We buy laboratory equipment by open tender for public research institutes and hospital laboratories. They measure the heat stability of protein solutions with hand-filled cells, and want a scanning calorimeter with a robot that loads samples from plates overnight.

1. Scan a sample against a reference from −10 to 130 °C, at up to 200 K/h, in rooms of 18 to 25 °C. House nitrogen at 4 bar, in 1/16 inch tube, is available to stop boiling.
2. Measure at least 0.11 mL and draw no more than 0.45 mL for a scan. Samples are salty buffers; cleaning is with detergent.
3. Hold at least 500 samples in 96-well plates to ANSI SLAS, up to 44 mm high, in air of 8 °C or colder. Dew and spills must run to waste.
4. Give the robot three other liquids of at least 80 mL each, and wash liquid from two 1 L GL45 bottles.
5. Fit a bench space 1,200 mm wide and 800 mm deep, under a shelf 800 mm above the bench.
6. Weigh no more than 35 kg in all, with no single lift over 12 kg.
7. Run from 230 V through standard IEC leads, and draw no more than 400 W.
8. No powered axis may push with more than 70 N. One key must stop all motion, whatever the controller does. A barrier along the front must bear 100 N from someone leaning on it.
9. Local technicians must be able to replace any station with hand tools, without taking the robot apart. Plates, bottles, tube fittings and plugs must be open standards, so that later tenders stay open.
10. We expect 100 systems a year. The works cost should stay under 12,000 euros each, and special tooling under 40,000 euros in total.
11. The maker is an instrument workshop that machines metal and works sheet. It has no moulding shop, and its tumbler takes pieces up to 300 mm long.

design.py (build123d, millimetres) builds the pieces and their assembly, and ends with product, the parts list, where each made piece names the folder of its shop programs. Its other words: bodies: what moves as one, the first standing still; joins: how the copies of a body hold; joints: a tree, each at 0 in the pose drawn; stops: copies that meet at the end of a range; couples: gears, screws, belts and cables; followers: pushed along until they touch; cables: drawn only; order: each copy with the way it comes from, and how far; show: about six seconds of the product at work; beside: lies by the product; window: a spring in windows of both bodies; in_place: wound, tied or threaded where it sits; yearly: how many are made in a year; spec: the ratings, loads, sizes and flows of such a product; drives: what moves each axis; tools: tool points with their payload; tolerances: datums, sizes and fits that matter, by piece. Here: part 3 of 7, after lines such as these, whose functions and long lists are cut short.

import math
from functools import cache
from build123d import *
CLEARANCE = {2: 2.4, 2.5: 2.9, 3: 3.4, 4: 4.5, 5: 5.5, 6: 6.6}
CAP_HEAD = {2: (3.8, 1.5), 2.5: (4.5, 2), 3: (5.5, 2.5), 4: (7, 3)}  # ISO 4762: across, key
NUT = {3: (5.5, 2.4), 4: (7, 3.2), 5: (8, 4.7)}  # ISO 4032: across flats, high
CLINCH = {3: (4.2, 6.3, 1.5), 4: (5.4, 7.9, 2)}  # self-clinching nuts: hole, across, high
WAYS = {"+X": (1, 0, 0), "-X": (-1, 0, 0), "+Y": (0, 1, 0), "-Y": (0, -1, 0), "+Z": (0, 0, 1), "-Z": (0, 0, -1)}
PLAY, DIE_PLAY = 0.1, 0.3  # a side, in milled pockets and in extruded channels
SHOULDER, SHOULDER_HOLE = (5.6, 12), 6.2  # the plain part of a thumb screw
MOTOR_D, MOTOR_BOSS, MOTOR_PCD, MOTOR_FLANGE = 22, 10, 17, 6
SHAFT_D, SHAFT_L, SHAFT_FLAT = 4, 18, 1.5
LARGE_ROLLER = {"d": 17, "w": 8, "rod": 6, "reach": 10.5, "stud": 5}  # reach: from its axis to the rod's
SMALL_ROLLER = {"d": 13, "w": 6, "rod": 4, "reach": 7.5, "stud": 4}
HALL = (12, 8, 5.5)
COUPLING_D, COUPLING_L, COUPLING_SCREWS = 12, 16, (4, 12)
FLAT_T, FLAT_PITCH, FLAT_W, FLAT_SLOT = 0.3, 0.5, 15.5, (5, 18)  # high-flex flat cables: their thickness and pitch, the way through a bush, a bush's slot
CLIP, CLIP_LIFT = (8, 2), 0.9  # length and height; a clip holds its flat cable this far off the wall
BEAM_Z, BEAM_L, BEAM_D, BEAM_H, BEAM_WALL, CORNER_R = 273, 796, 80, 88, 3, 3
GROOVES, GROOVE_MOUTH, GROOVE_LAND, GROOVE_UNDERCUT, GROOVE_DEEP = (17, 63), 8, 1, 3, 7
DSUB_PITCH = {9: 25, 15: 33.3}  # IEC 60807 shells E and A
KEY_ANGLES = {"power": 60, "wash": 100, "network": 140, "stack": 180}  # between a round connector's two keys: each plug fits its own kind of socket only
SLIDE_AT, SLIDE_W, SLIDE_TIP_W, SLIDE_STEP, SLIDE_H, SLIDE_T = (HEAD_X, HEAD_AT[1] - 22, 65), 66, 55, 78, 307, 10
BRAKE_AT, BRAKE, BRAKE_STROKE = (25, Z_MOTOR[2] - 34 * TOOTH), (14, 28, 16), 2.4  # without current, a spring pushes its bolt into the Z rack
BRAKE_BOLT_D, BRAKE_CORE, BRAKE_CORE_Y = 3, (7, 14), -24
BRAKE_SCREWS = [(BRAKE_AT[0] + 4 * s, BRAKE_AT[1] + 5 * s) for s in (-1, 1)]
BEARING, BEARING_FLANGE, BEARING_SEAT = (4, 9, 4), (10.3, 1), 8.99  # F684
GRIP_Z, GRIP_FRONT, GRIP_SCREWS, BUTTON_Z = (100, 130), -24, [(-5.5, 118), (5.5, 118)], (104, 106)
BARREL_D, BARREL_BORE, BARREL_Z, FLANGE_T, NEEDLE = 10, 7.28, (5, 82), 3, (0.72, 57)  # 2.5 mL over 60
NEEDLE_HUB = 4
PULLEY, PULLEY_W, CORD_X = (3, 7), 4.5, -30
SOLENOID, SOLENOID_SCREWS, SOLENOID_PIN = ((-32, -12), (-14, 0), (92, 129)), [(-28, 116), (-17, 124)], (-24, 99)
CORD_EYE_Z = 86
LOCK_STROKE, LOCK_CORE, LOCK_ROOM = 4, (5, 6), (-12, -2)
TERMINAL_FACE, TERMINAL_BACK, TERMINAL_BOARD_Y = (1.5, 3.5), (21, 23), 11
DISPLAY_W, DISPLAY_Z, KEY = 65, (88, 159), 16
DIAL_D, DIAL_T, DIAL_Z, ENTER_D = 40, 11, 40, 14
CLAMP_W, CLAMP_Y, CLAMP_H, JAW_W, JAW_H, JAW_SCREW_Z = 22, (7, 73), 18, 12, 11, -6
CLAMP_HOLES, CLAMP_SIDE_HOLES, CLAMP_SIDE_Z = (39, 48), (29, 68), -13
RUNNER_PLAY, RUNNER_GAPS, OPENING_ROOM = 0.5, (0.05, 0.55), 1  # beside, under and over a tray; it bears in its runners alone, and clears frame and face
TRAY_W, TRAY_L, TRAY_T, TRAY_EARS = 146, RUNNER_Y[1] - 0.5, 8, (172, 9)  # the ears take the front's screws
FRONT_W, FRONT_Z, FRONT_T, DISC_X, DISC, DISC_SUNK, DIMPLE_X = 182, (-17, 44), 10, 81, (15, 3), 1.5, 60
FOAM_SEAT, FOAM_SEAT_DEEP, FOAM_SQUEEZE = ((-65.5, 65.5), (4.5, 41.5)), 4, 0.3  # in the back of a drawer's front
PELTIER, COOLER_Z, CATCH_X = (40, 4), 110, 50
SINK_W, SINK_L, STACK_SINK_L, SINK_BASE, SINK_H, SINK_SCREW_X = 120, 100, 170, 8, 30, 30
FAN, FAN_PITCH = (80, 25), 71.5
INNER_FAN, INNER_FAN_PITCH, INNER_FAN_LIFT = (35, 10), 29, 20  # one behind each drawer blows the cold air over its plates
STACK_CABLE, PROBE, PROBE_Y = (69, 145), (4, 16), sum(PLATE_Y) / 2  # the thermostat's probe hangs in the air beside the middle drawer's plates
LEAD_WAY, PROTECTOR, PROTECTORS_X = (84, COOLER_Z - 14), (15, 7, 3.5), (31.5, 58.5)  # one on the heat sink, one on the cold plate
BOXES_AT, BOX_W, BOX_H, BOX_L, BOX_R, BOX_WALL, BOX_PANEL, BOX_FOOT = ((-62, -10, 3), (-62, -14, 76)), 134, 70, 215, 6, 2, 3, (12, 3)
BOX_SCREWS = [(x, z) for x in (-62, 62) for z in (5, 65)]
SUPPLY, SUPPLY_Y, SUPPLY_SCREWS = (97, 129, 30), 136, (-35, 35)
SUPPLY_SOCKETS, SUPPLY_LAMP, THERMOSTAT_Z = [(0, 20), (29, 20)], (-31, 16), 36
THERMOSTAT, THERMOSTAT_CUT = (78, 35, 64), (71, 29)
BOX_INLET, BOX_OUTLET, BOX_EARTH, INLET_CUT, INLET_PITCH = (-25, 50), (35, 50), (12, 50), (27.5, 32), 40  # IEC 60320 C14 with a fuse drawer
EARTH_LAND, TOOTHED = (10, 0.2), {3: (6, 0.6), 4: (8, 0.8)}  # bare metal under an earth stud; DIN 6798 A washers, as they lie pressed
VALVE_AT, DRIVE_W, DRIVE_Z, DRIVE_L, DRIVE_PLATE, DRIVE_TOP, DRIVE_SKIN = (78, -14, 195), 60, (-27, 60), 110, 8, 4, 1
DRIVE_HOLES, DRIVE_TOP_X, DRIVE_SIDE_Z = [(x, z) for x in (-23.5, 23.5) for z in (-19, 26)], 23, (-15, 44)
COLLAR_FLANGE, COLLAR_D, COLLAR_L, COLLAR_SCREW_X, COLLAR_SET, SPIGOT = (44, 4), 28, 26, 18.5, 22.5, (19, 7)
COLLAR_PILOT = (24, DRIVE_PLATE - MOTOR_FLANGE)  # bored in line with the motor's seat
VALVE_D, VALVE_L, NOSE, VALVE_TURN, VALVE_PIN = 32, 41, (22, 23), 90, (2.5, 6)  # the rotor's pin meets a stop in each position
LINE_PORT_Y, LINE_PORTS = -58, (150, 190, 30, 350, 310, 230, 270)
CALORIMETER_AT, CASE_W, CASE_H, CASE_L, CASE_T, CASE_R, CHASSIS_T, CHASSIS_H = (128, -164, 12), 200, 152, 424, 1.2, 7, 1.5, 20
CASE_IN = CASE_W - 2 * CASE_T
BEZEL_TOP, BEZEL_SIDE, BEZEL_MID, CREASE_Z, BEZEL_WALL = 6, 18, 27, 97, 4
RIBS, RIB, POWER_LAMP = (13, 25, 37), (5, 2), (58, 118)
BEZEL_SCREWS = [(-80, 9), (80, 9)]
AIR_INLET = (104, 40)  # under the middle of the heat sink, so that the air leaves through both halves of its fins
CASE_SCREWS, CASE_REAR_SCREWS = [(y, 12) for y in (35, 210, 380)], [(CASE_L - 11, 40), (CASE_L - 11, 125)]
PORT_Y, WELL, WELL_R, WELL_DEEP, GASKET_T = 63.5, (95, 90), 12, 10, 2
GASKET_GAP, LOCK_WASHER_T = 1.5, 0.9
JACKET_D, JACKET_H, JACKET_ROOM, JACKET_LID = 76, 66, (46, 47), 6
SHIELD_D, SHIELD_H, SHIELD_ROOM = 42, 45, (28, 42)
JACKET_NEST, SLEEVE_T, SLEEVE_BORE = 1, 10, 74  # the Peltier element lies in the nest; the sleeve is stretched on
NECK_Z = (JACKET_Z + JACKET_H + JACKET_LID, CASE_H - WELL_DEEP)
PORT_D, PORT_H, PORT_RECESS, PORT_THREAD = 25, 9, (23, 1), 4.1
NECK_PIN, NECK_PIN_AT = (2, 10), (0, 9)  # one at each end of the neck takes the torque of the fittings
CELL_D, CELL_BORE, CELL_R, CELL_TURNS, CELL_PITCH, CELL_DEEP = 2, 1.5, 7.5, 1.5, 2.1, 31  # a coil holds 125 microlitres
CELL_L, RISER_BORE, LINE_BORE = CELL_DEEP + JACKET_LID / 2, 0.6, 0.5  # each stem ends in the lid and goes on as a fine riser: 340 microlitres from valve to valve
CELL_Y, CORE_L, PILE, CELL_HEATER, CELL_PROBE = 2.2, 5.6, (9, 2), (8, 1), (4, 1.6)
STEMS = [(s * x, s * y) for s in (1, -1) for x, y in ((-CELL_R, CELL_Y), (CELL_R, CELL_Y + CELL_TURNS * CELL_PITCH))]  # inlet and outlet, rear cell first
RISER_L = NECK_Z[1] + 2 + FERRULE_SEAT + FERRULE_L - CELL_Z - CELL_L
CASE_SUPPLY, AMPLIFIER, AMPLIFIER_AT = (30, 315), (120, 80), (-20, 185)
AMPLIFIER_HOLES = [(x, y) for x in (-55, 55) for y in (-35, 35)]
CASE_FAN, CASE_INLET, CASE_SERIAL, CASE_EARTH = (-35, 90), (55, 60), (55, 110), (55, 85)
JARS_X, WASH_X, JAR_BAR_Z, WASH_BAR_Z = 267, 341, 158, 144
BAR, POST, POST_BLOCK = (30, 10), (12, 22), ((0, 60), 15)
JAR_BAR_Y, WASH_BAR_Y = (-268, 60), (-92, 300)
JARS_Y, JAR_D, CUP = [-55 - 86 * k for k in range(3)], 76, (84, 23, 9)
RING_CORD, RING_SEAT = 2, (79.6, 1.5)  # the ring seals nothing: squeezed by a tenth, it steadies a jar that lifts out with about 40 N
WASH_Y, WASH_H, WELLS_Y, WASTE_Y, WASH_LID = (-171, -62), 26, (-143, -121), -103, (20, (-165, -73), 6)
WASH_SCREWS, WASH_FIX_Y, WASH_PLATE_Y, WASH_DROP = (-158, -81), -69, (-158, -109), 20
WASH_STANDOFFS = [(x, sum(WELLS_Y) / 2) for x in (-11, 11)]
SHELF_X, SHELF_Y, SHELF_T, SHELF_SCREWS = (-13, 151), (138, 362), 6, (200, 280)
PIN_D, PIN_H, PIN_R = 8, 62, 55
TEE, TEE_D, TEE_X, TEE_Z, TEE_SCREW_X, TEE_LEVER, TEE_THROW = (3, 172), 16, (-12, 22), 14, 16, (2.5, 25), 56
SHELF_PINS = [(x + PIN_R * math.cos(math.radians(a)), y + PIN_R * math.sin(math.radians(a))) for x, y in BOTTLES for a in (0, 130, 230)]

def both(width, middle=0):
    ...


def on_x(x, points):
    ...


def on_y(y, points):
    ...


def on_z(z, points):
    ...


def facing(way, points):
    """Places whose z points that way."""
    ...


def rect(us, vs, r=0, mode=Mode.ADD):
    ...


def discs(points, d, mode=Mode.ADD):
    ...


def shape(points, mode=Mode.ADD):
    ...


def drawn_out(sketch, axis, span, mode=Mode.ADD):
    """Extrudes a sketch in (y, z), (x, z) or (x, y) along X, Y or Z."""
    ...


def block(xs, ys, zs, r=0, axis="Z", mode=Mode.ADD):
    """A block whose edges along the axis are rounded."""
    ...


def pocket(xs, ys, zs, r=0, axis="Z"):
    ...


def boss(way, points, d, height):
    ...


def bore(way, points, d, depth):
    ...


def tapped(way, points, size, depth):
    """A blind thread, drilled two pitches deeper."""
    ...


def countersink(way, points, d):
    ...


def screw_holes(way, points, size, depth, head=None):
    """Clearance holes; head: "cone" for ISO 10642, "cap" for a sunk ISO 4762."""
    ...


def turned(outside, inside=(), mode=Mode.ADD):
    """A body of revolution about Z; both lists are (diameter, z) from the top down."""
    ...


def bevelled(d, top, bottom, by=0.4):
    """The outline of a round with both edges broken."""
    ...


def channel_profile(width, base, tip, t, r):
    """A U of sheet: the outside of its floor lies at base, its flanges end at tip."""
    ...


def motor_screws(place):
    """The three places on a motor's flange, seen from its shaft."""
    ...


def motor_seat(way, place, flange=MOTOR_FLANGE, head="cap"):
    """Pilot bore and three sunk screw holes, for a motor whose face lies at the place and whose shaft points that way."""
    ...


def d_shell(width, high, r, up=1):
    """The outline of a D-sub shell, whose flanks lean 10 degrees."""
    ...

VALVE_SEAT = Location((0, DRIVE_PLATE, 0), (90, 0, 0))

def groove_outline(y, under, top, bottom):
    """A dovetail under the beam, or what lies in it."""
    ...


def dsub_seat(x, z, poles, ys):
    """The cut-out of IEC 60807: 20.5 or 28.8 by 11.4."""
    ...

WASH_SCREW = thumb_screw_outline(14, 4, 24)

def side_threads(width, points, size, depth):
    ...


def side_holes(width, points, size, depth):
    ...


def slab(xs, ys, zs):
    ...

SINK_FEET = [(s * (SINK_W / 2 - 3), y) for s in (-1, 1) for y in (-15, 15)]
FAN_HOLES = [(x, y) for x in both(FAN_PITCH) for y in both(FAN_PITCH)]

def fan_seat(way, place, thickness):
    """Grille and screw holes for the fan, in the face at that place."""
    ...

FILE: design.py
@cache
def make_drawer_front():
    with BuildPart() as front:
        block(both(FRONT_W), (-FRONT_T, 0), FRONT_Z, 2.5, "Y")
        chamfer(front.faces().sort_by(Axis.Y)[0].edges(), 1.2)
        screw_holes("-Y", [(x, -FRONT_T, 0) for x in both(2 * DISC_X)], 4, FRONT_T)
        bore("-Y", [(x, -FRONT_T, 0) for x in both(2 * DISC_X)], DISC[0] + 0.2, DISC_SUNK)
        bore("-Y", [(x, -FRONT_T, 0) for x in both(2 * DIMPLE_X)], 6.5, 1)
        pocket(FOAM_SEAT[0], (-FOAM_SEAT_DEEP, 0), FOAM_SEAT[1], 5.2, "Y")
    return front.part


DRAWER_DISC = bevelled(DISC[0], DISC[1], 0, 0.4)


@cache
def make_drawer_disc():
    with BuildPart() as disc:
        turned(DRAWER_DISC)
        bore("+Z", [(0, 0, DISC[1])], CLEARANCE[4], DISC[1])
        countersink("+Z", [(0, 0, DISC[1])], 2.24 * 4 - 0.6)
    return disc.part


# ---- Supply and thermostat

@cache
def box_profile():
    with BuildSketch() as section:
        rect(both(BOX_W), (0, BOX_H), BOX_R)
        rect(both(BOX_W - 2 * BOX_WALL), (BOX_WALL, BOX_H - BOX_WALL), BOX_R - BOX_WALL, Mode.SUBTRACT)
        discs(BOX_SCREWS, 7.5)
    return section.sketch


@cache
def make_box_case():
    with BuildPart() as case:
        drawn_out(box_profile(), "Y", (BOX_PANEL, BOX_L - BOX_PANEL))
        tapped("-Y", on_y(BOX_PANEL, BOX_SCREWS), 3, 8)
        tapped("+Y", on_y(BOX_L - BOX_PANEL, BOX_SCREWS), 3, 8)
        screw_holes("-Z", [(0, SUPPLY_Y + y, 0) for y in SUPPLY_SCREWS], 3, BOX_WALL)
    return case.part


def box_panel(way, y):
    """Countersunk after coating: the screws' heads lie on bare metal, and bond panels and case to each other."""
    block(both(BOX_W), (y, y - WAYS[way][1] * BOX_PANEL), (0, BOX_H), BOX_R, "Y")
    screw_holes(way, on_y(y, BOX_SCREWS), 3, BOX_PANEL, "cone")


def inlet_seat(x, z, ys, hole):
    pocket(both(INLET_CUT[0], x), ys, both(INLET_CUT[1], z), 1, "Y")
    bore("+Y", [(at, ys[1], z) for at in both(INLET_PITCH, x)], hole, ys[1] - ys[0])


def earth_seat(at, ys):
    """The stud's hole, and its land on the inside, faced after coating."""
    screw_holes("-Y", on_y(ys[0], [at]), 4, ys[1] - ys[0])
    bore("-Y", on_y(ys[0], [at]), *EARTH_LAND)


@cache
def make_supply_front():
    with BuildPart() as panel:
        box_panel("-Y", 0)
        bore("-Y", on_y(0, SUPPLY_SOCKETS), 12.2, BOX_PANEL)
        bore("-Y", on_y(0, [SUPPLY_LAMP]), 3.1, BOX_PANEL)
    return panel.part


@cache
def make_thermostat_front():
    with BuildPart() as panel:
        box_panel("-Y", 0)
        pocket(both(THERMOSTAT_CUT[0]), (0, BOX_PANEL), both(THERMOSTAT_CUT[1], THERMOSTAT_Z), 0.5, "Y")
    return panel.part


@cache
def make_box_back():
    ys = (BOX_L - BOX_PANEL, BOX_L)
    with BuildPart() as panel:
        box_panel("+Y", BOX_L)
        inlet_seat(*BOX_INLET, ys, 3)
        bore("+Y", on_y(BOX_L, [BOX_OUTLET]), 12.2, BOX_PANEL)
        earth_seat(BOX_EARTH, ys)
        for k in range(-5, 6):
            pocket(both(4, 9 * k), ys, (8, 27), 1.9, "Y")  # vents
    return panel.part


# ---- Valve drive

DRIVE_IN, DRIVE_UNDER = DRIVE_W - 2 * DRIVE_SKIN, DRIVE_Z[1] - DRIVE_TOP
DRIVE_ENDS = (DRIVE_PLATE / 2, DRIVE_L - DRIVE_PLATE / 2)
DRIVE_TOP_SCREWS = [(x, y) for x in both(2 * DRIVE_TOP_X) for y in DRIVE_ENDS]
DRIVE_SIDE_SCREWS = [(y, z) for y in DRIVE_ENDS for z in DRIVE_SIDE_Z]
DRIVE_FLOOR_X, DRIVE_CABLE, GRIP_HEAD = both(28), (0, 30), 5
DRIVE_FLOOR_SCREWS = [(x, y) for x in DRIVE_FLOOR_X for y in DRIVE_ENDS]


def drive_end(y):
    block(both(DRIVE_IN), both(DRIVE_PLATE, y), (DRIVE_Z[0] + DRIVE_SKIN, DRIVE_UNDER), 0.5, "Y")
    tapped("-Z", [(x, y, DRIVE_Z[0] + DRIVE_SKIN) for x in DRIVE_FLOOR_X], 2.5, 5)
    tapped("+Z", [(x, y, DRIVE_UNDER) for x in both(2 * DRIVE_TOP_X)], 3, 7)
    side_threads(DRIVE_IN, [(y, z) for z in DRIVE_SIDE_Z], 2.5, 5)


@cache
def make_drive_front():
    with BuildPart() as plate:
        drive_end(DRIVE_ENDS[0])
        bore("-Y", [(0, 0, 0)], *COLLAR_PILOT)
        motor_seat("-Y", VALVE_SEAT)
        bore("-Y", on_y(0, DRIVE_HOLES), 3.4, DRIVE_PLATE)
        bore("-Y", [(x, 0, 0) for x in both(2 * COLLAR_SCREW_X)], 3, DRIVE_PLATE)
    return plate.part


@cache
def make_drive_back():
    with BuildPart() as plate:
        drive_end(DRIVE_ENDS[1])
        bore("+Y", on_y(DRIVE_L, [DRIVE_CABLE]), 10, DRIVE_PLATE)
        bore("+Y", on_y(DRIVE_L, [DRIVE_CABLE]), 14, GRIP_HEAD)  # the cord grip lies flush
    return plate.part


@cache
def make_drive_top():
    with BuildPart() as plate:
        block(both(DRIVE_W), (0, DRIVE_L), (DRIVE_UNDER, DRIVE_Z[1]), 1)
        chamfer(plate.faces().sort_by(Axis.Z)[-1].edges(), 0.5)
        screw_holes("+Z", on_z(DRIVE_Z[1], DRIVE_TOP_SCREWS), 3, DRIVE_TOP, "cone")
        bore("+Z", [(0, y - VALVE_AT[1], DRIVE_Z[1]) for y in CLAMP_HOLES], 4, DRIVE_TOP)
    return plate.part


@cache
def make_drive_side():
    with BuildPart() as side:
        block((0, DRIVE_SKIN), (0, DRIVE_L), (DRIVE_Z[0], DRIVE_UNDER), 0.5, "X")
        screw_holes("+X", on_x(DRIVE_SKIN, DRIVE_SIDE_SCREWS), 2.5, DRIVE_SKIN)
    return side.part


@cache
def make_drive_floor():
    with BuildPart() as floor:
        block(both(DRIVE_IN), (0, DRIVE_L), (DRIVE_Z[0], DRIVE_Z[0] + DRIVE_SKIN), 0.5)
        screw_holes("-Z", on_z(DRIVE_Z[0], DRIVE_FLOOR_SCREWS), 2.5, DRIVE_SKIN)
    return floor.part


PILOT_D, PILOT_Z = COLLAR_PILOT[0] - 0.02, 0.2 - COLLAR_PILOT[1]
COLLAR = [(COLLAR_D - 1, COLLAR_L), (COLLAR_D, COLLAR_L - 0.5), (COLLAR_D, COLLAR_FLANGE[1]), *bevelled(COLLAR_FLANGE[0], COLLAR_FLANGE[1], 0, 0.5),
          (PILOT_D, 0), (PILOT_D, PILOT_Z + 0.4), (PILOT_D - 0.8, PILOT_Z)]
COLLAR_BORE = [(SPIGOT[0] + 1, COLLAR_L), (SPIGOT[0] + 0.02, COLLAR_L - 0.5), (SPIGOT[0] + 0.02, PILOT_Z)]
VALVE_COUPLING_Z = 1.5  # from the drive's face


@cache
def make_valve_collar():
    with BuildPart() as collar:
        turned(COLLAR, COLLAR_BORE)
        screw_holes("+Z", [(x, 0, COLLAR_FLANGE[1]) for x in both(2 * COLLAR_SCREW_X)], 3, COLLAR_FLANGE[1])
        bore("+Y", [(0, COLLAR_D / 2, COLLAR_SET)], 4, COLLAR_D / 2)
        bore("+Y", [(0, COLLAR_D / 2, VALVE_COUPLING_Z + COUPLING_SCREWS[1])], 9, COLLAR_D / 2)  # the key reaches the coupling through this
    return collar.part


# ---- Calorimeter

@cache
def make_case_cover():
    with BuildPart() as cover:
        drawn_out(channel_profile(CASE_W, CASE_H, 0, CASE_T, CASE_R), "Y", (0, CASE_L))
        pocket(both(WELL[0] + 0.6), both(WELL[1] + 0.6, PORT_Y), (CASE_H - CASE_T, CASE_H), WELL_R)
        side_holes(CASE_W, CASE_SCREWS + CASE_REAR_SCREWS, 3, CASE_T)
    return cover.part


CASE_SINK = Location((0, PORT_Y, CHASSIS_T + SINK_H), (0, 180, 0))


def amplifier_posts(z):
    return [(AMPLIFIER_AT[0] + x, AMPLIFIER_AT[1] + y, z) for x, y in AMPLIFIER_HOLES]


def case_supply_screws():
    return [(CASE_SUPPLY[0], CASE_SUPPLY[1] + y, 0) for y in SUPPLY_SCREWS]


@cache
def make_chassis():
    with BuildPart() as chassis:
        drawn_out(channel_profile(CASE_IN, 0, CHASSIS_H, CHASSIS_T, CHASSIS_T), "Y", (0, CASE_L - CHASSIS_T))
        for way, x in zip(("-X", "+X"), both(CASE_IN)):
            bore(way, on_x(x, CASE_SCREWS), CLINCH[3][0], CHASSIS_T)
        screw_holes("-Z", [(x, PORT_Y + y, 0) for x, y in SINK_FEET] + amplifier_posts(0) + case_supply_screws() + on_z(0, BEZEL_SCREWS), 3, CHASSIS_T)
        pocket(both(AIR_INLET[0]), both(AIR_INLET[1], PORT_Y), (0, CHASSIS_T), 3)
    return chassis.part


CASE_FAN_SEAT = facing("+Y", on_y(CASE_L, [CASE_FAN]))[0]


@cache
def make_case_back():
    ys = (CASE_L - CHASSIS_T, CASE_L)
    with BuildPart() as back:
        drawn_out(channel_profile(CASE_IN, CASE_L, CASE_L - CHASSIS_H, CHASSIS_T, CHASSIS_T), "Z", (CHASSIS_H + 2, CASE_H - CASE_T - CASE_R))
        block(both(CASE_IN - 10), ys, (0, CASE_H - CASE_T - 0.3), 3, "Y")
        for way, x in zip(("-X", "+X"), both(CASE_IN)):
            bore(way, on_x(x, CASE_REAR_SCREWS), CLINCH[3][0], CHASSIS_T)
        fan_seat("+Y", CASE_FAN_SEAT, CHASSIS_T)
        inlet_seat(*CASE_INLET, ys, CLEARANCE[3])
        dsub_seat(*CASE_SERIAL, 9, ys)
        earth_seat(CASE_EARTH, ys)
    return back.part


def bezel_body(inset):
    """The front bulges in plan; a sloping flat cuts it back above the crease."""
    half, slope = CASE_W / 2, (BEZEL_MID - BEZEL_TOP) / (CASE_H - CREASE_Z)
    with BuildPart() as body:
        with BuildSketch(mode=Mode.PRIVATE) as front:
            rect(both(CASE_W - 2 * inset), (inset, CASE_H - inset), 2)
            fillet_top = CASE_R + CASE_T - inset
            rect(both(CASE_W), (CASE_H / 2, CASE_H), mode=Mode.SUBTRACT)
            rect(both(CASE_W - 2 * inset), (CASE_H / 4, CASE_H - inset), fillet_top)
        drawn_out(front.sketch, "Y", (-BEZEL_MID - 1, 0))
        drawn_out(bezel_plan(inset), "Z", (0, CASE_H), Mode.INTERSECT)
        with BuildSketch(mode=Mode.PRIVATE) as flat:
            shape([(inset - BEZEL_TOP + slope, CASE_H + 1), (-BEZEL_MID - 10, CASE_H + 1), (inset - BEZEL_MID - 10 * slope, CREASE_Z - 10)])
        drawn_out(flat.sketch, "X", (-half, half), Mode.SUBTRACT)
    return body.part


def bezel_plan(inset):
    half = CASE_W / 2
    with BuildSketch(mode=Mode.PRIVATE) as plan:
        with BuildLine():
            ThreePointArc((-half, inset - BEZEL_SIDE), (0, inset - BEZEL_MID), (half, inset - BEZEL_SIDE))
            Polyline((half, inset - BEZEL_SIDE), (half, 1), (-half, 1), (-half, inset - BEZEL_SIDE))
        make_face()
    return plan.sketch


LAMP_Y = -BEZEL_TOP - (BEZEL_MID - BEZEL_TOP) * (CASE_H - POWER_LAMP[1]) / (CASE_H - CREASE_Z)


@cache
def make_case_front():
    with BuildPart() as front:
        add(bezel_body(0))
        skin = [f for f in front.faces() if f.normal_at().Y < -0.8]
        rim = [e for f in skin for e in f.edges() if sum(any(e.is_same(k) for k in g.edges()) for g in skin) == 1 and e.center().Z > 1]
        fillet(rim, 1.9)
        add(bezel_body(BEZEL_WALL), mode=Mode.SUBTRACT)
        with BuildSketch(mode=Mode.PRIVATE) as groove:
            rect(both(CASE_W - 8), (-BEZEL_MID - 1, -BEZEL_SIDE + 4))
            add(bezel_plan(RIB[1]), mode=Mode.SUBTRACT)
        for z in RIBS:
            drawn_out(groove.sketch, "Z", both(RIB[0], z), Mode.SUBTRACT)
        for x, y in BEZEL_SCREWS:  # lugs on the chassis
            block(both(14, x), (-8, y + 7), (CHASSIS_T, CHASSIS_T + 11))
        bore("-Z", on_z(CHASSIS_T, BEZEL_SCREWS), 2.3, 11)
        block(both(40, 70), (-5, 8), both(3.5, CASE_H - CASE_T - 2))  # lips under the cover
        block(both(40, -70), (-5, 8), both(3.5, CASE_H - CASE_T - 2))
        bore("-Y", on_y(LAMP_Y - 2, [POWER_LAMP]), 3.2, 12)
        bore("+Y", on_y(0, [POWER_LAMP]), 5, -LAMP_Y - 3)
    return front.part


TRAY_RIM = CASE_H + GASKET_GAP


@cache
def make_port_tray():
    floor = NECK_Z[1]
    with BuildPart() as tray:
        block(both(WELL[0]), both(WELL[1]), (floor, TRAY_RIM), WELL_R)
        block(both(WELL[0] + 3), both(WELL[1] + 3), (TRAY_RIM, TRAY_RIM + 1.5), WELL_R + 1.5)
        pocket(both(WELL[0] - 5), both(WELL[1] - 5), (floor + 2, TRAY_RIM + 1.5), WELL_R - 2.5)
        bore("+Z", on_z(floor + 2, STEMS), CELL_D + 0.4, 2)
        screw_holes("+Z", [(0, 0, floor + 2)], 3, 2)
        bore("+Z", on_z(floor + 2, [NECK_PIN_AT]), NECK_PIN[0] + 0.1, 2)
    return tray.part


@cache
def make_tray_gasket():
    with BuildPart() as gasket:
        block(both(WELL[0] + 7), both(WELL[1] + 7), (0, GASKET_T), WELL_R + 3.5)
        pocket(both(WELL[0] + 0.2), both(WELL[1] + 0.2), (0, GASKET_T), WELL_R)
    return gasket.part


PORT_FLOOR = PORT_H - PORT_RECESS[1]
PORT, PORT_INSIDE = bevelled(PORT_D, PORT_H, 0, 0.6), [(PORT_RECESS[0], PORT_H), (PORT_RECESS[0], PORT_FLOOR)]


@cache
def make_port():
    """Four flat-bottomed ports: each fitting presses its ferrule on the floor of its hole, and so shuts it on the stem."""
    with BuildPart() as port:
        turned(PORT, PORT_INSIDE)
        screw_holes("+Z", [(0, 0, PORT_FLOOR)], 3, PORT_FLOOR)
        bore("+Z", on_z(PORT_FLOOR, STEMS), CELL_D + 0.05, PORT_FLOOR)
        tapped("+Z", on_z(PORT_FLOOR, STEMS), 4, PORT_THREAD)
        bore("-Z", on_z(0, [NECK_PIN_AT]), NECK_PIN[0] + 0.05, 4)
    return port.part


NECK = bevelled(PORT_D, NECK_Z[1] - NECK_Z[0], 0, 0.4)


@cache
def make_cell_neck():  # of glass-cloth laminate, which hardly creeps and grows little more than the stems
    with BuildPart() as neck:
        turned(NECK)
        bore("+Z", on_z(NECK[0][1], STEMS), CELL_D + 0.8, NECK[0][1])
        for way, z in (("+Z", NECK[0][1]), ("-Z", 0)):
            tapped(way, [(0, 0, z)], 3, 11.5)
            bore(way, on_z(z, [NECK_PIN_AT]), NECK_PIN[0] - 0.02, NECK_PIN[1] / 2 + 1)
    return neck.part


JACKET = bevelled(JACKET_D, JACKET_H, 0, 0.5)
JACKET_BORE = [(JACKET_ROOM[0] + 1, JACKET_H), (JACKET_ROOM[0], JACKET_H - 0.5), (JACKET_ROOM[0], JACKET_H - JACKET_ROOM[1])]
LID_SCREWS = [(-21, -21), (21, 21)]
JACKET_HEATERS, HEATER, HEATER_DEEP = [(-21, 21), (21, -21)], (8, 25), 60  # opposite each other at the floor, where the Peltier element draws the heat off
SHIELD_R = (SHIELD_D + SHIELD_ROOM[0]) / 4
SHIELD_PROBE, CELL_LEADS, CELL_LEADS_DEEP = (0, SHIELD_R), [(SHIELD_R, 0), (-SHIELD_R, 0)], 20
LEAD_HOLE, LEAD_CROSS_HOLE = (4.2, CELL_LEADS_DEEP + 3), 4.5
SHIELD_SCREWS = [(s * SHIELD_R * math.cos(math.radians(45)), s * SHIELD_R * math.sin(math.radians(45))) for s in (-1, 1)]
LID_BUSHES, LID_BUSH_D = [SHIELD_PROBE, *JACKET_HEATERS, *CELL_LEADS], 6.5
CUT_OUT_Y, CUT_OUT_PITCH, CUT_OUT_H, CUT_OUT_TAB = -26, 24, 20, 6
LID = bevelled(JACKET_D, JACKET_LID, 0, 0.5)


@cache
def make_jacket():  # it is heated and cooled, and carries the inner shield under its lid
    with BuildPart() as jacket:
        turned(JACKET, JACKET_BORE)
        tapped("+Z", on_z(JACKET_H, LID_SCREWS), 3, 8)
        tapped("-Z", [(x, 0, 0) for x in both(2 * SINK_SCREW_X)], 4, 10.2)
        bore("+Z", on_z(JACKET_H, JACKET_HEATERS), HEATER[0] + 0.1, HEATER_DEEP)
        pocket(both(PELTIER[0] + 0.4), both(PELTIER[0] + 0.4), (0, JACKET_NEST))
        bore("-Z", [(x, y, 0) for x in both(PELTIER[0] - 2) for y in both(PELTIER[0] - 2)], 5, JACKET_NEST)  # corner reliefs
    return jacket.part


@cache
def make_jacket_lid():
    with BuildPart() as lid:
        turned(LID)
        screw_holes("+Z", on_z(JACKET_LID, LID_SCREWS + SHIELD_SCREWS + [(0, 0)]), 3, JACKET_LID)
        bore("+Z", on_z(JACKET_LID, STEMS), CELL_D + 0.1, JACKET_LID)
        bore("+Z", on_z(JACKET_LID, [NECK_PIN_AT]), NECK_PIN[0] + 0.05, JACKET_LID)
        bore("+Z", on_z(JACKET_LID, LID_BUSHES), LID_BUSH_D, JACKET_LID)
        bore("+Z", [(x, CUT_OUT_Y, JACKET_LID) for x in both(CUT_OUT_PITCH)], 3, JACKET_LID)
    return lid.part


SHIELD = bevelled(SHIELD_D, 0, -SHIELD_H, 0.5)
SHIELD_BORE = [(SHIELD_ROOM[0] + 1, 0), (SHIELD_ROOM[0], -0.5), (SHIELD_ROOM[0], -SHIELD_ROOM[1])]


@cache
def make_inner_shield():
    """The adiabatic shield. It hangs from the lid alone, so that no heat runs through it, and is held at the cells' temperature.
    The cells' leads are potted in its wall, and so bring the cells no heat."""
    with BuildPart() as shield:
        turned(SHIELD, SHIELD_BORE)
        tapped("+Z", on_z(0, SHIELD_SCREWS), 3, 8)
        bore("+Z", on_z(0, [SHIELD_PROBE]), PROBE[0] + 0.1, PROBE[1])
        bore("+Z", on_z(0, CELL_LEADS), *LEAD_HOLE)
        for way, x in zip(("-X", "+X"), both(SHIELD_D)):
            bore(way, [(x, 0, -CELL_LEADS_DEEP)], LEAD_CROSS_HOLE, SHIELD_D / 2)
    return shield.part


@cache
def make_jacket_sleeve():
    with BuildPart() as sleeve:
        boss("+Z", [(0, 0, 0)], SLEEVE_BORE + 2 * SLEEVE_T, JACKET_H + JACKET_LID)
        bore("-Z", [(0, 0, 0)], SLEEVE_BORE, JACKET_H + JACKET_LID)
    return sleeve.part


@cache
def make_cell():  # of titanium
    rise, steps = CELL_TURNS * CELL_PITCH, round(24 * CELL_TURNS)
    with BuildPart() as cell:
        with BuildLine() as path:
            Line((-CELL_R, 0, CELL_L), (-CELL_R, 0, 0))
            Spline(*[(-CELL_R * math.cos(k * math.pi / 12), rise * k / steps, -CELL_R * math.sin(k * math.pi / 12)) for k in range(steps + 1)], tangents=(WAYS["-Z"], WAYS["+Z"]), tangent_scalars=(1, 1))
            Line((CELL_R, rise, 0), (CELL_R, rise, CELL_L))
        for d, mode in ((CELL_D, Mode.ADD), (CELL_BORE, Mode.SUBTRACT)):
            with BuildSketch(Plane.XY.offset(CELL_L)):
                discs([(-CELL_R, 0)], d)
            sweep(path=path.wire(), mode=mode)
    return cell.part


@cache
def make_cell_riser():  # laser-welded on the end of a stem
    with BuildPart() as riser:
        turned([(CELL_D, RISER_L), (CELL_D, 0)], [(RISER_BORE, RISER_L), (RISER_BORE, 0)])
    return riser.part


CORE = bevelled(2 * CELL_R - CELL_D - 0.06, CORE_L, 0, 0.2)


@cache
def make_cell_core():  # the coil is bedded on it in conductive epoxy; it lies between thermopile and heater, and keeps the cell at one temperature
    with BuildPart() as core:
        turned(CORE)
    return core.part


# ---- Solvent and wash stations

POST_HOLES = [(0, y) for y in CLAMP_HOLES]


def post_foot(bar_z):
    return bar_z + BAR[1] + POST_BLOCK[1]


def post(bar_z):
    bottom, top = post_foot(bar_z), BEAM_Z - CLAMP_H
    with BuildPart() as upright:
        block(both(POST[0]), both(POST[1], sum(CLAMP_HOLES) / 2), (bottom, top))
        tapped("+Z", on_z(top, POST_HOLES), 4, 8)
        tapped("-Z", on_z(bottom, POST_HOLES), 4, 11.5)
    return upright.part


@cache
def make_jar_post():
    return post(JAR_BAR_Z)


@cache
def make_wash_post():
    return post(WASH_BAR_Z)


@cache
def make_post_block():
    with BuildPart() as spacer:
        block(both(BAR[0]), POST_BLOCK[0], (0, POST_BLOCK[1]))
        screw_holes("-Z", on_z(0, POST_HOLES), 4, POST_BLOCK[1])
    return spacer.part


@cache
def make_jar_bar():
    with BuildPart() as bar:
        block(both(BAR[0]), JAR_BAR_Y, (0, BAR[1]))
        screw_holes("-Z", on_z(0, POST_HOLES), 4, BAR[1])
        bore("-Z", [(0, y, 0) for y in JARS_Y], 4, BAR[1])
    return bar.part


@cache
def make_wash_bar():
    with BuildPart() as bar:
        block(both(BAR[0]), WASH_BAR_Y, (0, BAR[1]))
        screw_holes("-Z", on_z(0, POST_HOLES), 4, BAR[1])
        bore("-Z", [(0, WASH_SCREWS[1], 0)], SHOULDER_HOLE, BAR[1])
        bore("-Z", [(0, y, 0) for y in (*SHELF_SCREWS, WASH_FIX_Y)], 4, BAR[1])
    return bar.part


CUP_OUTSIDE = bevelled(CUP[0], CUP[1], 0, 0.6)
RING_Z = CUP[1] - RING_SEAT[1]
CUP_INSIDE = [(RING_SEAT[0] + 0.8, CUP[1]), (RING_SEAT[0], CUP[1] - 0.4), (RING_SEAT[0], RING_Z), (JAR_D + 0.4, RING_Z), (JAR_D + 0.4, CUP[2])]


@cache
def make_jar_cup():
    with BuildPart() as cup:
        turned(CUP_OUTSIDE, CUP_INSIDE)
        screw_holes("+Z", [(0, 0, CUP[2])], 4, CUP[2], "cone")
    return cup.part


WASH_TOP = WASH_BAR_Z + BAR[1]
WASH_UNDER = WASH_TOP - WASH_H


@cache
def make_wash_block():
    """Each well fills from below and spills into a gutter, which drains through the waste well."""
    with BuildPart() as wash:
        block(both(BAR[0]), WASH_Y, (WASH_UNDER, WASH_TOP), 3)
        pocket(both(BAR[0]), (WASH_BAR_Y[0] - 0.3, WASH_Y[1]), (WASH_BAR_Z, WASH_TOP))
        pocket(both(14), (WELLS_Y[0] - 8, WASTE_Y + 7), (WASH_TOP - 3, WASH_TOP), 5.5)
        bore("-Z", [(0, y, WASH_UNDER) for y in (*WELLS_Y, WASTE_Y)], 6, WASH_H - 3)
        tapped("+Z", [(0, WASH_SCREWS[0], WASH_TOP)], 4, 19.5)
        bore("+Z", [(0, WASH_SCREWS[0], WASH_TOP)], SHOULDER_HOLE, BAR[1])
        bore("+Z", [(0, WASH_SCREWS[1], WASH_BAR_Z)], 4, WASH_H - BAR[1])
        screw_holes("-Z", [(0, WASH_FIX_Y, WASH_UNDER)], 4, WASH_H - BAR[1])
        tapped("-Z", on_z(WASH_UNDER, WASH_STANDOFFS), 3, 7.5)
    return wash.part


@cache
def make_wash_lid():
    width, ys, t = WASH_LID
    with BuildPart() as lid:
        block(both(width), ys, (0, t), 3)
        bore("-Z", [(0, y, 0) for y in (*WELLS_Y, WASTE_Y)], 10, t)
        bore("-Z", [(0, y, 0) for y in WASH_SCREWS], SHOULDER_HOLE, t)
    return lid.part


@cache
def make_wash_screw():
    with BuildPart() as screw:
        turned(WASH_SCREW)
    return screw.part


@cache
def make_valve_plate():
    with BuildPart() as plate:
        block(both(BAR[0] + 2), WASH_PLATE_Y, (-2, 0), 2)
        screw_holes("+Z", [(0, y, 0) for y in WELLS_Y], 6, 2)
        screw_holes("+Z", on_z(0, WASH_STANDOFFS), 3, 2)
    return plate.part


@cache
def make_bottle_shelf():
    with BuildPart() as shelf:
        block(SHELF_X, SHELF_Y, (0, SHELF_T))
        chamfer(shelf.edges().filter_by(Axis.Z).group_by(Axis.X)[-1], 30)
        screw_holes("+Z", [(0, y, SHELF_T) for y in SHELF_SCREWS], 4, SHELF_T, "cone")
        bore("+Z", on_z(SHELF_T, SHELF_PINS + [(TEE[0] + TEE_SCREW_X, TEE[1])]), 4, SHELF_T)
        screw_holes("+Z", on_z(SHELF_T, SHELF_PINS), 4, 1.4)  # room for the threads' run-out
    return shelf.part


SHELF_PIN = [(3, SHELF_T), (4, SHELF_T - 0.5), (4, 0), *bevelled(PIN_D, 0, -PIN_H, 0.4)]


@cache
def make_shelf_pin():
    with BuildPart() as pin:
        turned(SHELF_PIN)
    return pin.part


# ---- Bought: screws and small parts

def hex_socket(z, across, depth):
    with BuildSketch(mode=Mode.PRIVATE) as key:
        RegularPolygon(across / 2, 6, major_radius=False)
    drawn_out(key.sketch, "Z", (z - depth, z), Mode.SUBTRACT)


def hexagon(across, zs):
    with BuildSketch(mode=Mode.PRIVATE) as flats:
        RegularPolygon(across / 2, 6, major_radius=False)
    drawn_out(flats.sketch, "Z", zs)


def shank(size, top, length):
    return [(size, top), (size, 0.12 * size - length), (0.76 * size, -length)]


@cache
def make_cap_screw(size, length):  # ISO 4762
    head, key = CAP_HEAD[size]
    with BuildPart() as screw:
        turned([(0.9 * head, size), (head, 0.9 * size), (head, 0), *shank(size, 0, length)])
        hex_socket(size, key, size / 2)
    return screw.part


@cache
def make_button_screw(size, length):  # ISO 7380
    head, high = 1.9 * size, 0.55 * size
    with BuildPart() as screw:
        turned([(0.42 * head, high), (0.72 * head, 0.75 * high), (0.9 * head, 0.4 * high), (head, 0.15 * high), (head, 0), *shank(size, 0, length)])
        hex_socket(high, 0.62 * size, 0.6 * high)
    return screw.part

@cache
def make_countersunk_screw(size, length):  # ISO 10642
    with BuildPart() as screw:
        turned([(2.24 * size, 0), *shank(size, -0.62 * size, length)])
        hex_socket(0, 0.62 * size, 0.4 * size)
    return screw.part


@cache
def make_set_screw(size, length):  # ISO 4026
    with BuildPart() as screw:
        turned(shank(size, 0, length))
        hex_socket(0, size / 2, 0.4 * size)
    return screw.part


@cache
def make_tapping_screw():  # ISO 7049, 2.9 x 9.5
    with BuildPart() as screw:
        turned([(3.6, 2.4), (5.5, 1.4), (5.5, 0), (2.9, 0), (2.9, -7.2), (0.6, -9.5)])
    return screw.part


def nut(size, across, high):
    with BuildPart() as piece:
        hexagon(across, (0, high))
        bore("-Z", [(0, 0, 0)], size, high)
    return piece.part


@cache
def make_nut(size):  # ISO 4032
    return nut(size, *NUT[size])


@cache
def make_panel_nut():
    return nut(12, 14, 2.5)


@cache
def make_standoff(length):
    return nut(3, 5.5, length)


@cache
def make_male_standoff(length, stud=6):
    with BuildPart() as standoff:
        hexagon(5.5, (0, length))
        boss("-Z", [(0, 0, 0)], 3, stud)
        bore("+Z", [(0, 0, length)], 3, min(8, length - 1))
    return standoff.part


@cache
def make_washer():  # ISO 7089 M4
    with BuildPart() as washer:
        turned([(9, 0.8), (9, 0)], [(4.3, 0.8), (4.3, 0)])
    return washer.part


@cache
def make_sleeve(d, length, hole):
    """Spacers and shim rings."""
    with BuildPart() as sleeve:
        turned([(d, length), (d, 0)], [(hole, length), (hole, 0)])
    return sleeve.part


@cache
def make_lock_washer():  # DIN 127 B, M4, pressed flat
    with BuildPart() as washer:
        turned([(7.6, LOCK_WASHER_T), (7.6, 0)], [(4.1, LOCK_WASHER_T), (4.1, 0)])
        pocket((0, 4), both(0.3), (0, LOCK_WASHER_T))
    return washer.part


@cache
def make_toothed_washer(size):  # DIN 6798 A
    d, t = TOOTHED[size]
    with BuildPart() as washer:
        turned([(d, t), (d, 0)], [(1.07 * size, t), (1.07 * size, 0)])
        with PolarLocations(d / 2, 10):
            Box(d / 4, 0.5, 2 * t, mode=Mode.SUBTRACT)
    return washer.part


@cache
def make_flat_bush():
    """Soft, and a little larger than its slot."""
    thick, wide = FLAT_SLOT
    with BuildPart() as bush:
        block(both(thick + 2), both(wide + 2), (0, 1), 3)
        block(both(thick + 0.2), both(wide + 0.2), (-6, 0), 2.1)
        pocket(both(2.8), both(FLAT_W), (-6, 1), 0.5)
    return bush.part


@cache
def make_ribbon_clip(cores):
    """Its cable runs along x, and goes in from +y."""
    half = (cores + 1) * FLAT_PITCH / 2
    with BuildPart() as clip:
        block(both(CLIP[0]), (-half - 1.3, half - 0.3), (0, CLIP[1]), 0.5)
        pocket(both(CLIP[0]), (-half - 0.3, half), both(2 * FLAT_T, CLIP_LIFT))
    return clip.part


@cache
def make_probe_clip():
    """The probe lies along y, in front of the clip's foot."""
    out = TRAY_W / 2 + RUNNER_PLAY - STACK_CABLE[0]
    with BuildPart() as clip:
        block((out - 1, out), both(8), both(10), 1, "X")
        block((-1, out), both(4), both(PROBE[0] + 2))
        bore("-Y", [(0, -2, 0)], PROBE[0], 4)
    return clip.part


@cache
def make_cable_bush(d, length, blind=False):
    """Soft, and 3 % larger than its hole."""
    with BuildPart() as bush:
        turned([(d + 2, 1), (d + 2, 0), (1.03 * d, 0), (1.03 * d, -length)], () if blind else [(d - 1, 1), (d - 2, 0.5), (d - 2, -length)])
    return bush.part


@cache
def make_cord_grip(d, cord, wall):
    with BuildPart() as grip:
        turned([(d + 1, GRIP_HEAD), (d + 3, 3), (d + 3, 0), (d, 0), (d, -wall), (d + 0.8, -wall), (d - 1, -wall - 2)], [(cord, GRIP_HEAD), (cord, -wall - 2)])
    return grip.part


@cache
def make_clinch_nut(size=3):
    hole, across, high = CLINCH[size]
    with BuildPart() as clinch:
        turned([(across, high), (across, 0), (hole, 0), (hole, -0.9)], [(size, high), (size, -0.9)])
    return clinch.part


EARTH_TAG = (6.5, 0.8, 9)  # from the stud to the barrel, sheet, height


@cache
def make_earth_tag():
    out, t, high = EARTH_TAG
    with BuildPart() as tag:
        boss("+Z", [(0, 0, 0)], 8, t)
        block((-out, 0), both(3.4), (0, t))
        boss("+Z", [(-out, 0, 0)], 3.6, high)
        bore("-Z", [(0, 0, 0)], 4.3, t)
    return tag.part


@cache
def make_round(d, length):
    """Magnets, dowels and ground rods, standing on z = 0."""
    with BuildPart() as piece:
        turned(bevelled(d, length, 0, 0.15))
    return piece.part


@cache
def make_tie_rod():
    with BuildPart() as tie:
        turned(bevelled(5, 0, -TIE_ROD_L, 0.6))
    return tie.part


TIE_ROD_L = BEAM_Z + 3


@cache
def make_rubber_foot(d, high):
    with BuildPart() as foot:
        turned([(d, 0), (0.84 * d, -high)])
    return foot.part


@cache
def make_slot_nut():
    with BuildPart() as slot_nut:
        with BuildSketch(mode=Mode.PRIVATE) as section:
            shape(groove_outline(0, GROOVE_UNDERCUT - 0.2, GROOVE_DEEP - 0.7, GROOVE_LAND - 0.5))
        drawn_out(section.sketch, "X", both(20))
        bore("-Z", [(0, 0, 0)], 5, GROOVE_DEEP)
    return slot_nut.part


@cache
def make_o_ring():
    with BuildPart() as ring:
        Torus((JAR_D + RING_CORD) / 2, RING_CORD / 2)
    return ring.part


@cache
def make_lamp():
    with BuildPart() as lamp:
        turned([(0.6, 5.2), (2.4, 4.6), (3, 3.7), (3, 1), (3.8, 1), (3.8, 0)])
        block(both(3), both(0.5), (-4, 0))
    return lamp.part


# ---- Bought: drive parts

def roller(kind, stud, eccentric):
    """A grooved wheel on a ball bearing, above its stud; an eccentric one takes a key at both ends."""
    d, w = kind["d"], kind["w"]
    with BuildPart() as wheel:
        turned([(d / 2, w + 2.5), (d / 2, w + 1), (d, w + 1), (d, 1), (d / 2, 1), (d / 2, 0), *shank(kind["stud"], 0, stud)])
        with Locations((0, 0, 1 + w / 2)):
            Torus(kind["reach"], kind["rod"] / 2 + 0.02, mode=Mode.SUBTRACT)
        hex_socket(w + 2.5, 3, 2)
        if eccentric:
            hex_socket(2 - stud, kind["stud"] / 2, 2)
    return wheel.part


@cache
def make_large_roller(stud, eccentric=False):
    return roller(LARGE_ROLLER, stud, eccentric)


@cache
def make_small_roller(stud, eccentric=False):
    return roller(SMALL_ROLLER, stud, eccentric)


@cache
def make_gear_motor(lengths):
    """Gearhead, motor and encoder, behind the face at z = 0."""
    gear, can, tail = (-sum(lengths[:k]) for k in (1, 2, 3))
    with BuildPart() as motor:
        turned([(MOTOR_BOSS - 0.02, 2), (MOTOR_BOSS - 0.02, 0), (MOTOR_D, 0), (MOTOR_D, gear + 0.6), (MOTOR_D - 1, gear + 0.6), (MOTOR_D - 1, gear), (MOTOR_D - 0.2, gear), (MOTOR_D - 0.2, can),
                (MOTOR_D - 2, can), (MOTOR_D - 2, tail)], [(SHAFT_D + 0.1, 2), (SHAFT_D + 0.1, -8.1)])
        bore("+Z", [tuple(p.position) for p in motor_screws(Location())], 2.5, 6)
    return motor.part


@cache
def make_motor_shaft(length=SHAFT_L):
    with BuildPart() as shaft:
        turned([(SHAFT_D - 0.6, length), (SHAFT_D, length - 0.3), (SHAFT_D, -8)])
        pocket((SHAFT_FLAT, SHAFT_D), both(SHAFT_D), (MOTOR_FLANGE + 1, length))
    return shaft.part


@cache
def make_inner_ring():  # F684
    with BuildPart() as ring:
        turned([(5.6, BEARING[2]), (5.6, 0)], [(BEARING[0], BEARING[2]), (BEARING[0], 0)])
    return ring.part


@cache
def make_outer_ring():
    with BuildPart() as ring:
        turned([*bevelled(BEARING[1], BEARING[2], 0, 0.15)[:2], (BEARING[1], BEARING_FLANGE[1]), BEARING_FLANGE, (BEARING_FLANGE[0], 0)], [(5.7, BEARING[2]), (5.7, 0)])
    return ring.part


@cache
def make_hall_switch():
    with BuildPart() as switch:
        block(both(HALL[0]), both(HALL[1]), (0, HALL[2]), 1)
        screw_holes("-Z", [(0, 0, 0)], 2.5, HALL[2])
    return switch.part


@cache
def make_lock_solenoid():
    with BuildPart() as solenoid:
        block(*SOLENOID, 1.5, "Y")
        block(both(3, CORD_X), (-5, 0), (CORD_EYE_Z, SOLENOID[2][0] + 2))  # the elastic cord is knotted in this eye
        bore("-X", [(CORD_X - 1.5, -2.5, CORD_EYE_Z + 3)], 2, 3)
        screw_holes("+Y", on_y(0, SOLENOID_SCREWS), 2.5, -SOLENOID[1][0], None)
        bore("+Y", on_y(0, [SOLENOID_PIN]), 2.6, -LOCK_ROOM[1])
        bore("+Y", on_y(LOCK_ROOM[1], [SOLENOID_PIN]), LOCK_CORE[0] + 0.1, LOCK_CORE[1] + LOCK_STROKE)
    return solenoid.part


@cache
def make_lock_pin():
    """Pushed out, it lies under the raised guide's lug."""
    with BuildPart() as pin:
        boss("+Y", on_y(LOCK_ROOM[0], [SOLENOID_PIN]), *LOCK_CORE)
        boss("+Y", on_y(LOCK_ROOM[0], [SOLENOID_PIN]), 2.5, 1.2 - LOCK_ROOM[0])
    return pin.part


@cache
def make_brake_solenoid():
    (x, z), (wide, deep, high) = BRAKE_AT, BRAKE
    with BuildPart() as solenoid:
        block(both(wide, x), (-deep, 0), both(high, z), 1, "Y")
        bore("+Y", on_y(0, BRAKE_SCREWS), 2.5, 6)
        bore("+Y", on_y(0, [BRAKE_AT]), BRAKE_BOLT_D + PLAY, -BRAKE_CORE_Y)
        block(both(BRAKE_BOLT_D, x + BRAKE_BOLT_D / 2 + 1.15), (-5, 0), both(BRAKE_BOLT_D, z))  # keeps the bolt from turning
        bore("-Y", on_y(BRAKE_CORE_Y, [BRAKE_AT]), BRAKE_CORE[0] + PLAY, BRAKE_CORE[1] + BRAKE_STROKE)
    return solenoid.part


@cache
def make_brake_bolt():
    """Drawn in. Its lower flank lies flat on a tooth and bears the slide; its upper flank of 45 degrees lets a hand lift the slide."""
    (x, z), back = BRAKE_AT, 3
    with BuildPart() as bolt:
        boss("+Y", on_y(BRAKE_CORE_Y, [BRAKE_AT]), *BRAKE_CORE)
        boss("+Y", on_y(BRAKE_CORE_Y, [BRAKE_AT]), BRAKE_BOLT_D, SLIDE_T - BRAKE_CORE_Y)
        pocket((x + 1.1, x + BRAKE_BOLT_D), (-5.5 - BRAKE_STROKE, 0.5), both(BRAKE_BOLT_D, z))
        with BuildSketch(mode=Mode.PRIVATE) as flanks:
            for tip, rise in ((-0.6, -back * math.tan(math.radians(20))), (-0.35, back)):
                shape([(SLIDE_T, z + tip), (SLIDE_T - back, z + tip + rise), (SLIDE_T, z + tip + 2 * rise)])
        drawn_out(flanks.sketch, "X", both(BRAKE_BOLT_D + 1, x), Mode.SUBTRACT)
    return bolt.part


@cache
def make_cord_pulley():
    with BuildPart() as pulley:
        turned([(14, PULLEY_W), (14, 4), (9.2, 3.3), (9.2, 1.7), (14, 1), (14, 0.5), (5, 0.5), (5, 0)], [(3.2, PULLEY_W), (3.2, 0)])
    return pulley.part


@cache
def make_syringe_barrel():
    bottom, top = BARREL_Z
    with BuildPart() as barrel:
        turned([(16, top + FLANGE_T), (16, top), (BARREL_D, top), (BARREL_D, bottom)], [(BARREL_BORE, top + FLANGE_T), (BARREL_BORE, bottom + 3), (0.4, bottom + 3), (0.4, bottom)])
    return barrel.part


@cache
def make_syringe_needle():
    hub = BARREL_Z[0] - NEEDLE_HUB
    with BuildPart() as needle:
        turned([(4, BARREL_Z[0]), (4, hub), (NEEDLE[0], hub), (NEEDLE[0], hub - NEEDLE[1])], [(0.4, BARREL_Z[0]), (0.4, hub - NEEDLE[1])])
    return needle.part


@cache
def make_syringe_plunger():
    tip = BARREL_Z[0] + 3
    with BuildPart() as plunger:
        turned([(9, BUTTON_Z[1]), (9, BUTTON_Z[0]), (4, BUTTON_Z[0]), (4, tip + 8), (BARREL_BORE - 0.04, tip + 8), (BARREL_BORE - 0.04, tip)])
    return plunger.part


# ---- Bought: electrics; what sits in a panel has the panel's outside at z = 0

@cache
def make_dsub(poles):
    pitch = DSUB_PITCH[poles]
    with BuildPart() as socket:
        block(both(pitch + 6), both(12.5), (0, 0.8), 1)
        drawn_out(d_shell(pitch - 8.6, 7.9, 2.5, -1), "Z", (0.8, 6.5))
        drawn_out(d_shell(pitch - 5.7, 10.7, 2.5, -1), "Z", (-8, 0))
        bore("-Z", [(x, 0, 0) for x in both(pitch)], 3.2, 0.8)
    return socket.part


@cache
def make_dsub_plug(poles):
    pitch = DSUB_PITCH[poles]
    with BuildPart() as plug:
        drawn_out(d_shell(pitch - 7.4, 9.1, 3.1, -1), "Z", (0.9, 7))
        block(both(pitch + 6), both(14), (7, 34), 3)
        drawn_out(d_shell(pitch - 8.64, 7.86, 2.48, -1), "Z", (0.9, 6.5), Mode.SUBTRACT)
    return plug.part


def connector_keys(kind, width, mode):
    with Locations(Rot(0, 0, 0), Rot(0, 0, KEY_ANGLES[kind])):
        with Locations((4.7, 0, -2.5)):
            Box(width, width, 9, mode=mode)


@cache
def make_round_socket(kind):
    with BuildPart() as socket:
        turned([(14, 2), (15, 1.5), (15, 0), (12, 0), (12, -10)], [(10, 2), (10, -7)])
        connector_keys(kind, 1.2, Mode.ADD)
    return socket.part


@cache
def make_round_plug(kind):
    with BuildPart() as plug:
        turned([(7, 34), (13, 24), (13, 2), (10, 2), (10, -6.5)])
        connector_keys(kind, 1.4, Mode.SUBTRACT)
    return plug.part


@cache
def make_fuse_holder():
    with BuildPart() as holder:
        turned([(10, 7), (11, 2), (15, 2), (15, 0), (12, 0), (12, -10), (9, -10), (9, -12)])
    return holder.part


INLET_FLANGE, INLET_DEEP = 3, 24


@cache
def make_mains_inlet():
    with BuildPart() as inlet:
        block(both(INLET_PITCH + 10), both(12), (0, INLET_FLANGE), 4)
        block(both(31), both(36), (0, INLET_FLANGE), 2)
        block(both(INLET_CUT[0] - 0.4), both(INLET_CUT[1] - 0.4), (-INLET_DEEP, 0), 1.5)
        pocket(both(24), both(16.4, 5), (-15, INLET_FLANGE), 2.5)
        block(both(23), both(8, -10), (0, INLET_FLANGE + 0.6), 1)  # fuse drawer
        for x, y in ((-7, 3), (7, 3), (0, 7)):
            block(both(2, x), both(4, y), (-15, -2))
        screw_holes("+Z", [(x, 0, INLET_FLANGE) for x in both(INLET_PITCH)], 3, INLET_FLANGE, "cone")
    return inlet.part


@cache
def make_power_supply():
    width, length, high = SUPPLY
    with BuildPart() as supply:
        block(both(width), both(length), (0, high))
        pocket((3 - width / 2, width / 2), (-length / 2, 13 - length / 2), (16, high))  # the terminal row lies on this step
        bore("-Z", [(0, y, 0) for y in SUPPLY_SCREWS], 3, 6)
    return supply.part


@cache
def make_thermostat():
    width, high, deep = THERMOSTAT
    with BuildPart() as thermostat:
        block(both(width), both(high), (0, 5), 5)
        chamfer(thermostat.faces().sort_by(Axis.Z)[-1].edges(), 1.5)
        block(both(THERMOSTAT_CUT[0] - 0.4), both(THERMOSTAT_CUT[1] - 0.4), (-deep, 0), 1)
        pocket((-34, 9), (-11, 8), (4.5, 5), 1)
        bore("+Z", on_z(5, THERMOSTAT_KEYS), 8, 1)
        bore("+Z", on_z(4, THERMOSTAT_KEYS), 9, 1)
    return thermostat.part


@cache
def make_thermostat_key():
    with BuildPart() as key:
        turned([(8, 1.8), (8, 0), (9, 0), (9, -1)])
    return key.part


THERMOSTAT_KEYS = [(x, y) for x in (17, 27.5) for y in (-6, 4)]


@cache
def make_thermostat_clip():
    with BuildPart() as clip:
        block(both(THERMOSTAT_CUT[0] + 6), both(THERMOSTAT_CUT[1] + 6), (-BOX_PANEL - 12, -BOX_PANEL), 2)
        pocket(both(THERMOSTAT_CUT[0] - 0.4), both(THERMOSTAT_CUT[1] - 0.4), (-BOX_PANEL - 12, -BOX_PANEL), 1)
    return clip.part


@cache
def make_peltier():
    return slab(both(PELTIER[0]), both(PELTIER[0]), (0, PELTIER[1]))


@cache
def make_cut_out():
    with BuildPart() as switch:
        turned([(15, 11), (15, 4.5), (17, 4.5), (17, 0)])
        block(both(CUT_OUT_PITCH + 8), both(8), (0, 0.8), 3.5)
        for x in both(2 * CUT_OUT_TAB):
            block(both(0.8, x), both(6.3), (10, CUT_OUT_H))
        screw_holes("-Z", [(x, 0, 0) for x in both(CUT_OUT_PITCH)], 3, 0.8)
    return switch.part


@cache
def make_fan():
    side, deep = FAN
    with BuildPart() as fan:
        block(both(side), both(side), (-deep, 0), 4)
        bore("+Z", [(0, 0, 0)], side - 3.6, deep)
        boss("-Z", [(0, 0, 0)], 35, deep - 2)
        block(both(side - 2), both(3), (-3, 0))
        block(both(3), both(side - 2), (-3, 0))
        with PolarLocations(26.5, 7):
            with Locations(Location((0, 0, -14), (50, 0, 0))):
                Box(20, 18, 1.2)
        bore("+Z", on_z(0, FAN_HOLES), 4, deep)
    return fan.part


@cache
def make_inner_fan():
    side, deep = INNER_FAN
    with BuildPart() as fan:
        block(both(side), both(side), (0, deep), 2)
        bore("+Z", [(0, 0, deep)], side - 2, deep)
        boss("-Z", [(0, 0, deep)], 18, deep - 1)
        block(both(side - 1), both(2), (deep - 1.5, deep))
        with PolarLocations(12, 7):
            with Locations(Location((0, 0, 4.5), (50, 0, 0))):
                Box(7.5, 7, 0.8)
        screw_holes("+Z", [(x, y, deep) for x in both(INNER_FAN_PITCH) for y in both(INNER_FAN_PITCH)], 3, deep)
    return fan.part


@cache
def make_display():
    """On the terminal's board; its glass fills the window."""
    with BuildPart() as display:
        block(both(DISPLAY_W + 4), (TERMINAL_FACE[1] + 0.2, TERMINAL_BOARD_Y), (DISPLAY_Z[0] - 2, DISPLAY_Z[1] + 2))
        block(both(DISPLAY_W - 0.6), (TERMINAL_FACE[0] + 0.3, TERMINAL_FACE[1] + 0.2), (DISPLAY_Z[0] + 0.3, DISPLAY_Z[1] - 0.3), 1.6, "Y")
    return display.part


@cache
def make_key():
    with BuildPart() as key:
        block(both(12), both(12), (0, 4.5))
        block(both(KEY), both(KEY), (4.5, TERMINAL_BOARD_Y - 0.7), 1.5)
    return key.part


@cache
def make_encoder():
    with BuildPart() as encoder:
        block(both(12), both(12), (0, 6.5))
        boss("+Z", [(0, 0, 6.5)], 7, 3)
        bore("+Z", [(0, 0, 9.5)], 6.06, 7.55)
    return encoder.part


DIAL_LIFT = TERMINAL_BOARD_Y - 0.5  # of the dial's underside over the board


@cache
def make_encoder_shaft():
    top = DIAL_LIFT + DIAL_T - 1.2
    with BuildPart() as shaft:
        turned([(6, top), (6, 2)])
        pocket((1.5, 4), both(6), (DIAL_LIFT + 0.5, top - 3))
    return shaft.part


@cache
def make_thermopile():
    return slab(both(PILE[0]), both(PILE[1]), both(PILE[0]))


@cache
def make_cell_heater():
    return slab(both(CELL_HEATER[0]), (0, CELL_HEATER[1]), both(CELL_HEATER[0]))


@cache
def make_cell_probe():
    return slab(both(CELL_PROBE[0]), (0, CELL_HEATER[1]), both(CELL_PROBE[1]))


@cache
def make_protector():
    return slab(both(PROTECTOR[0]), both(PROTECTOR[1]), (0, PROTECTOR[2]))


# ---- Bought: valves, fittings and glass

def line_ports():
    """Round the valve's body, pointing outward."""
    return [Pos(0, LINE_PORT_Y, 0) * Rot(0, 90 - a, 0) * Pos(0, 0, VALVE_D / 2 - 1) for a in LINE_PORTS]
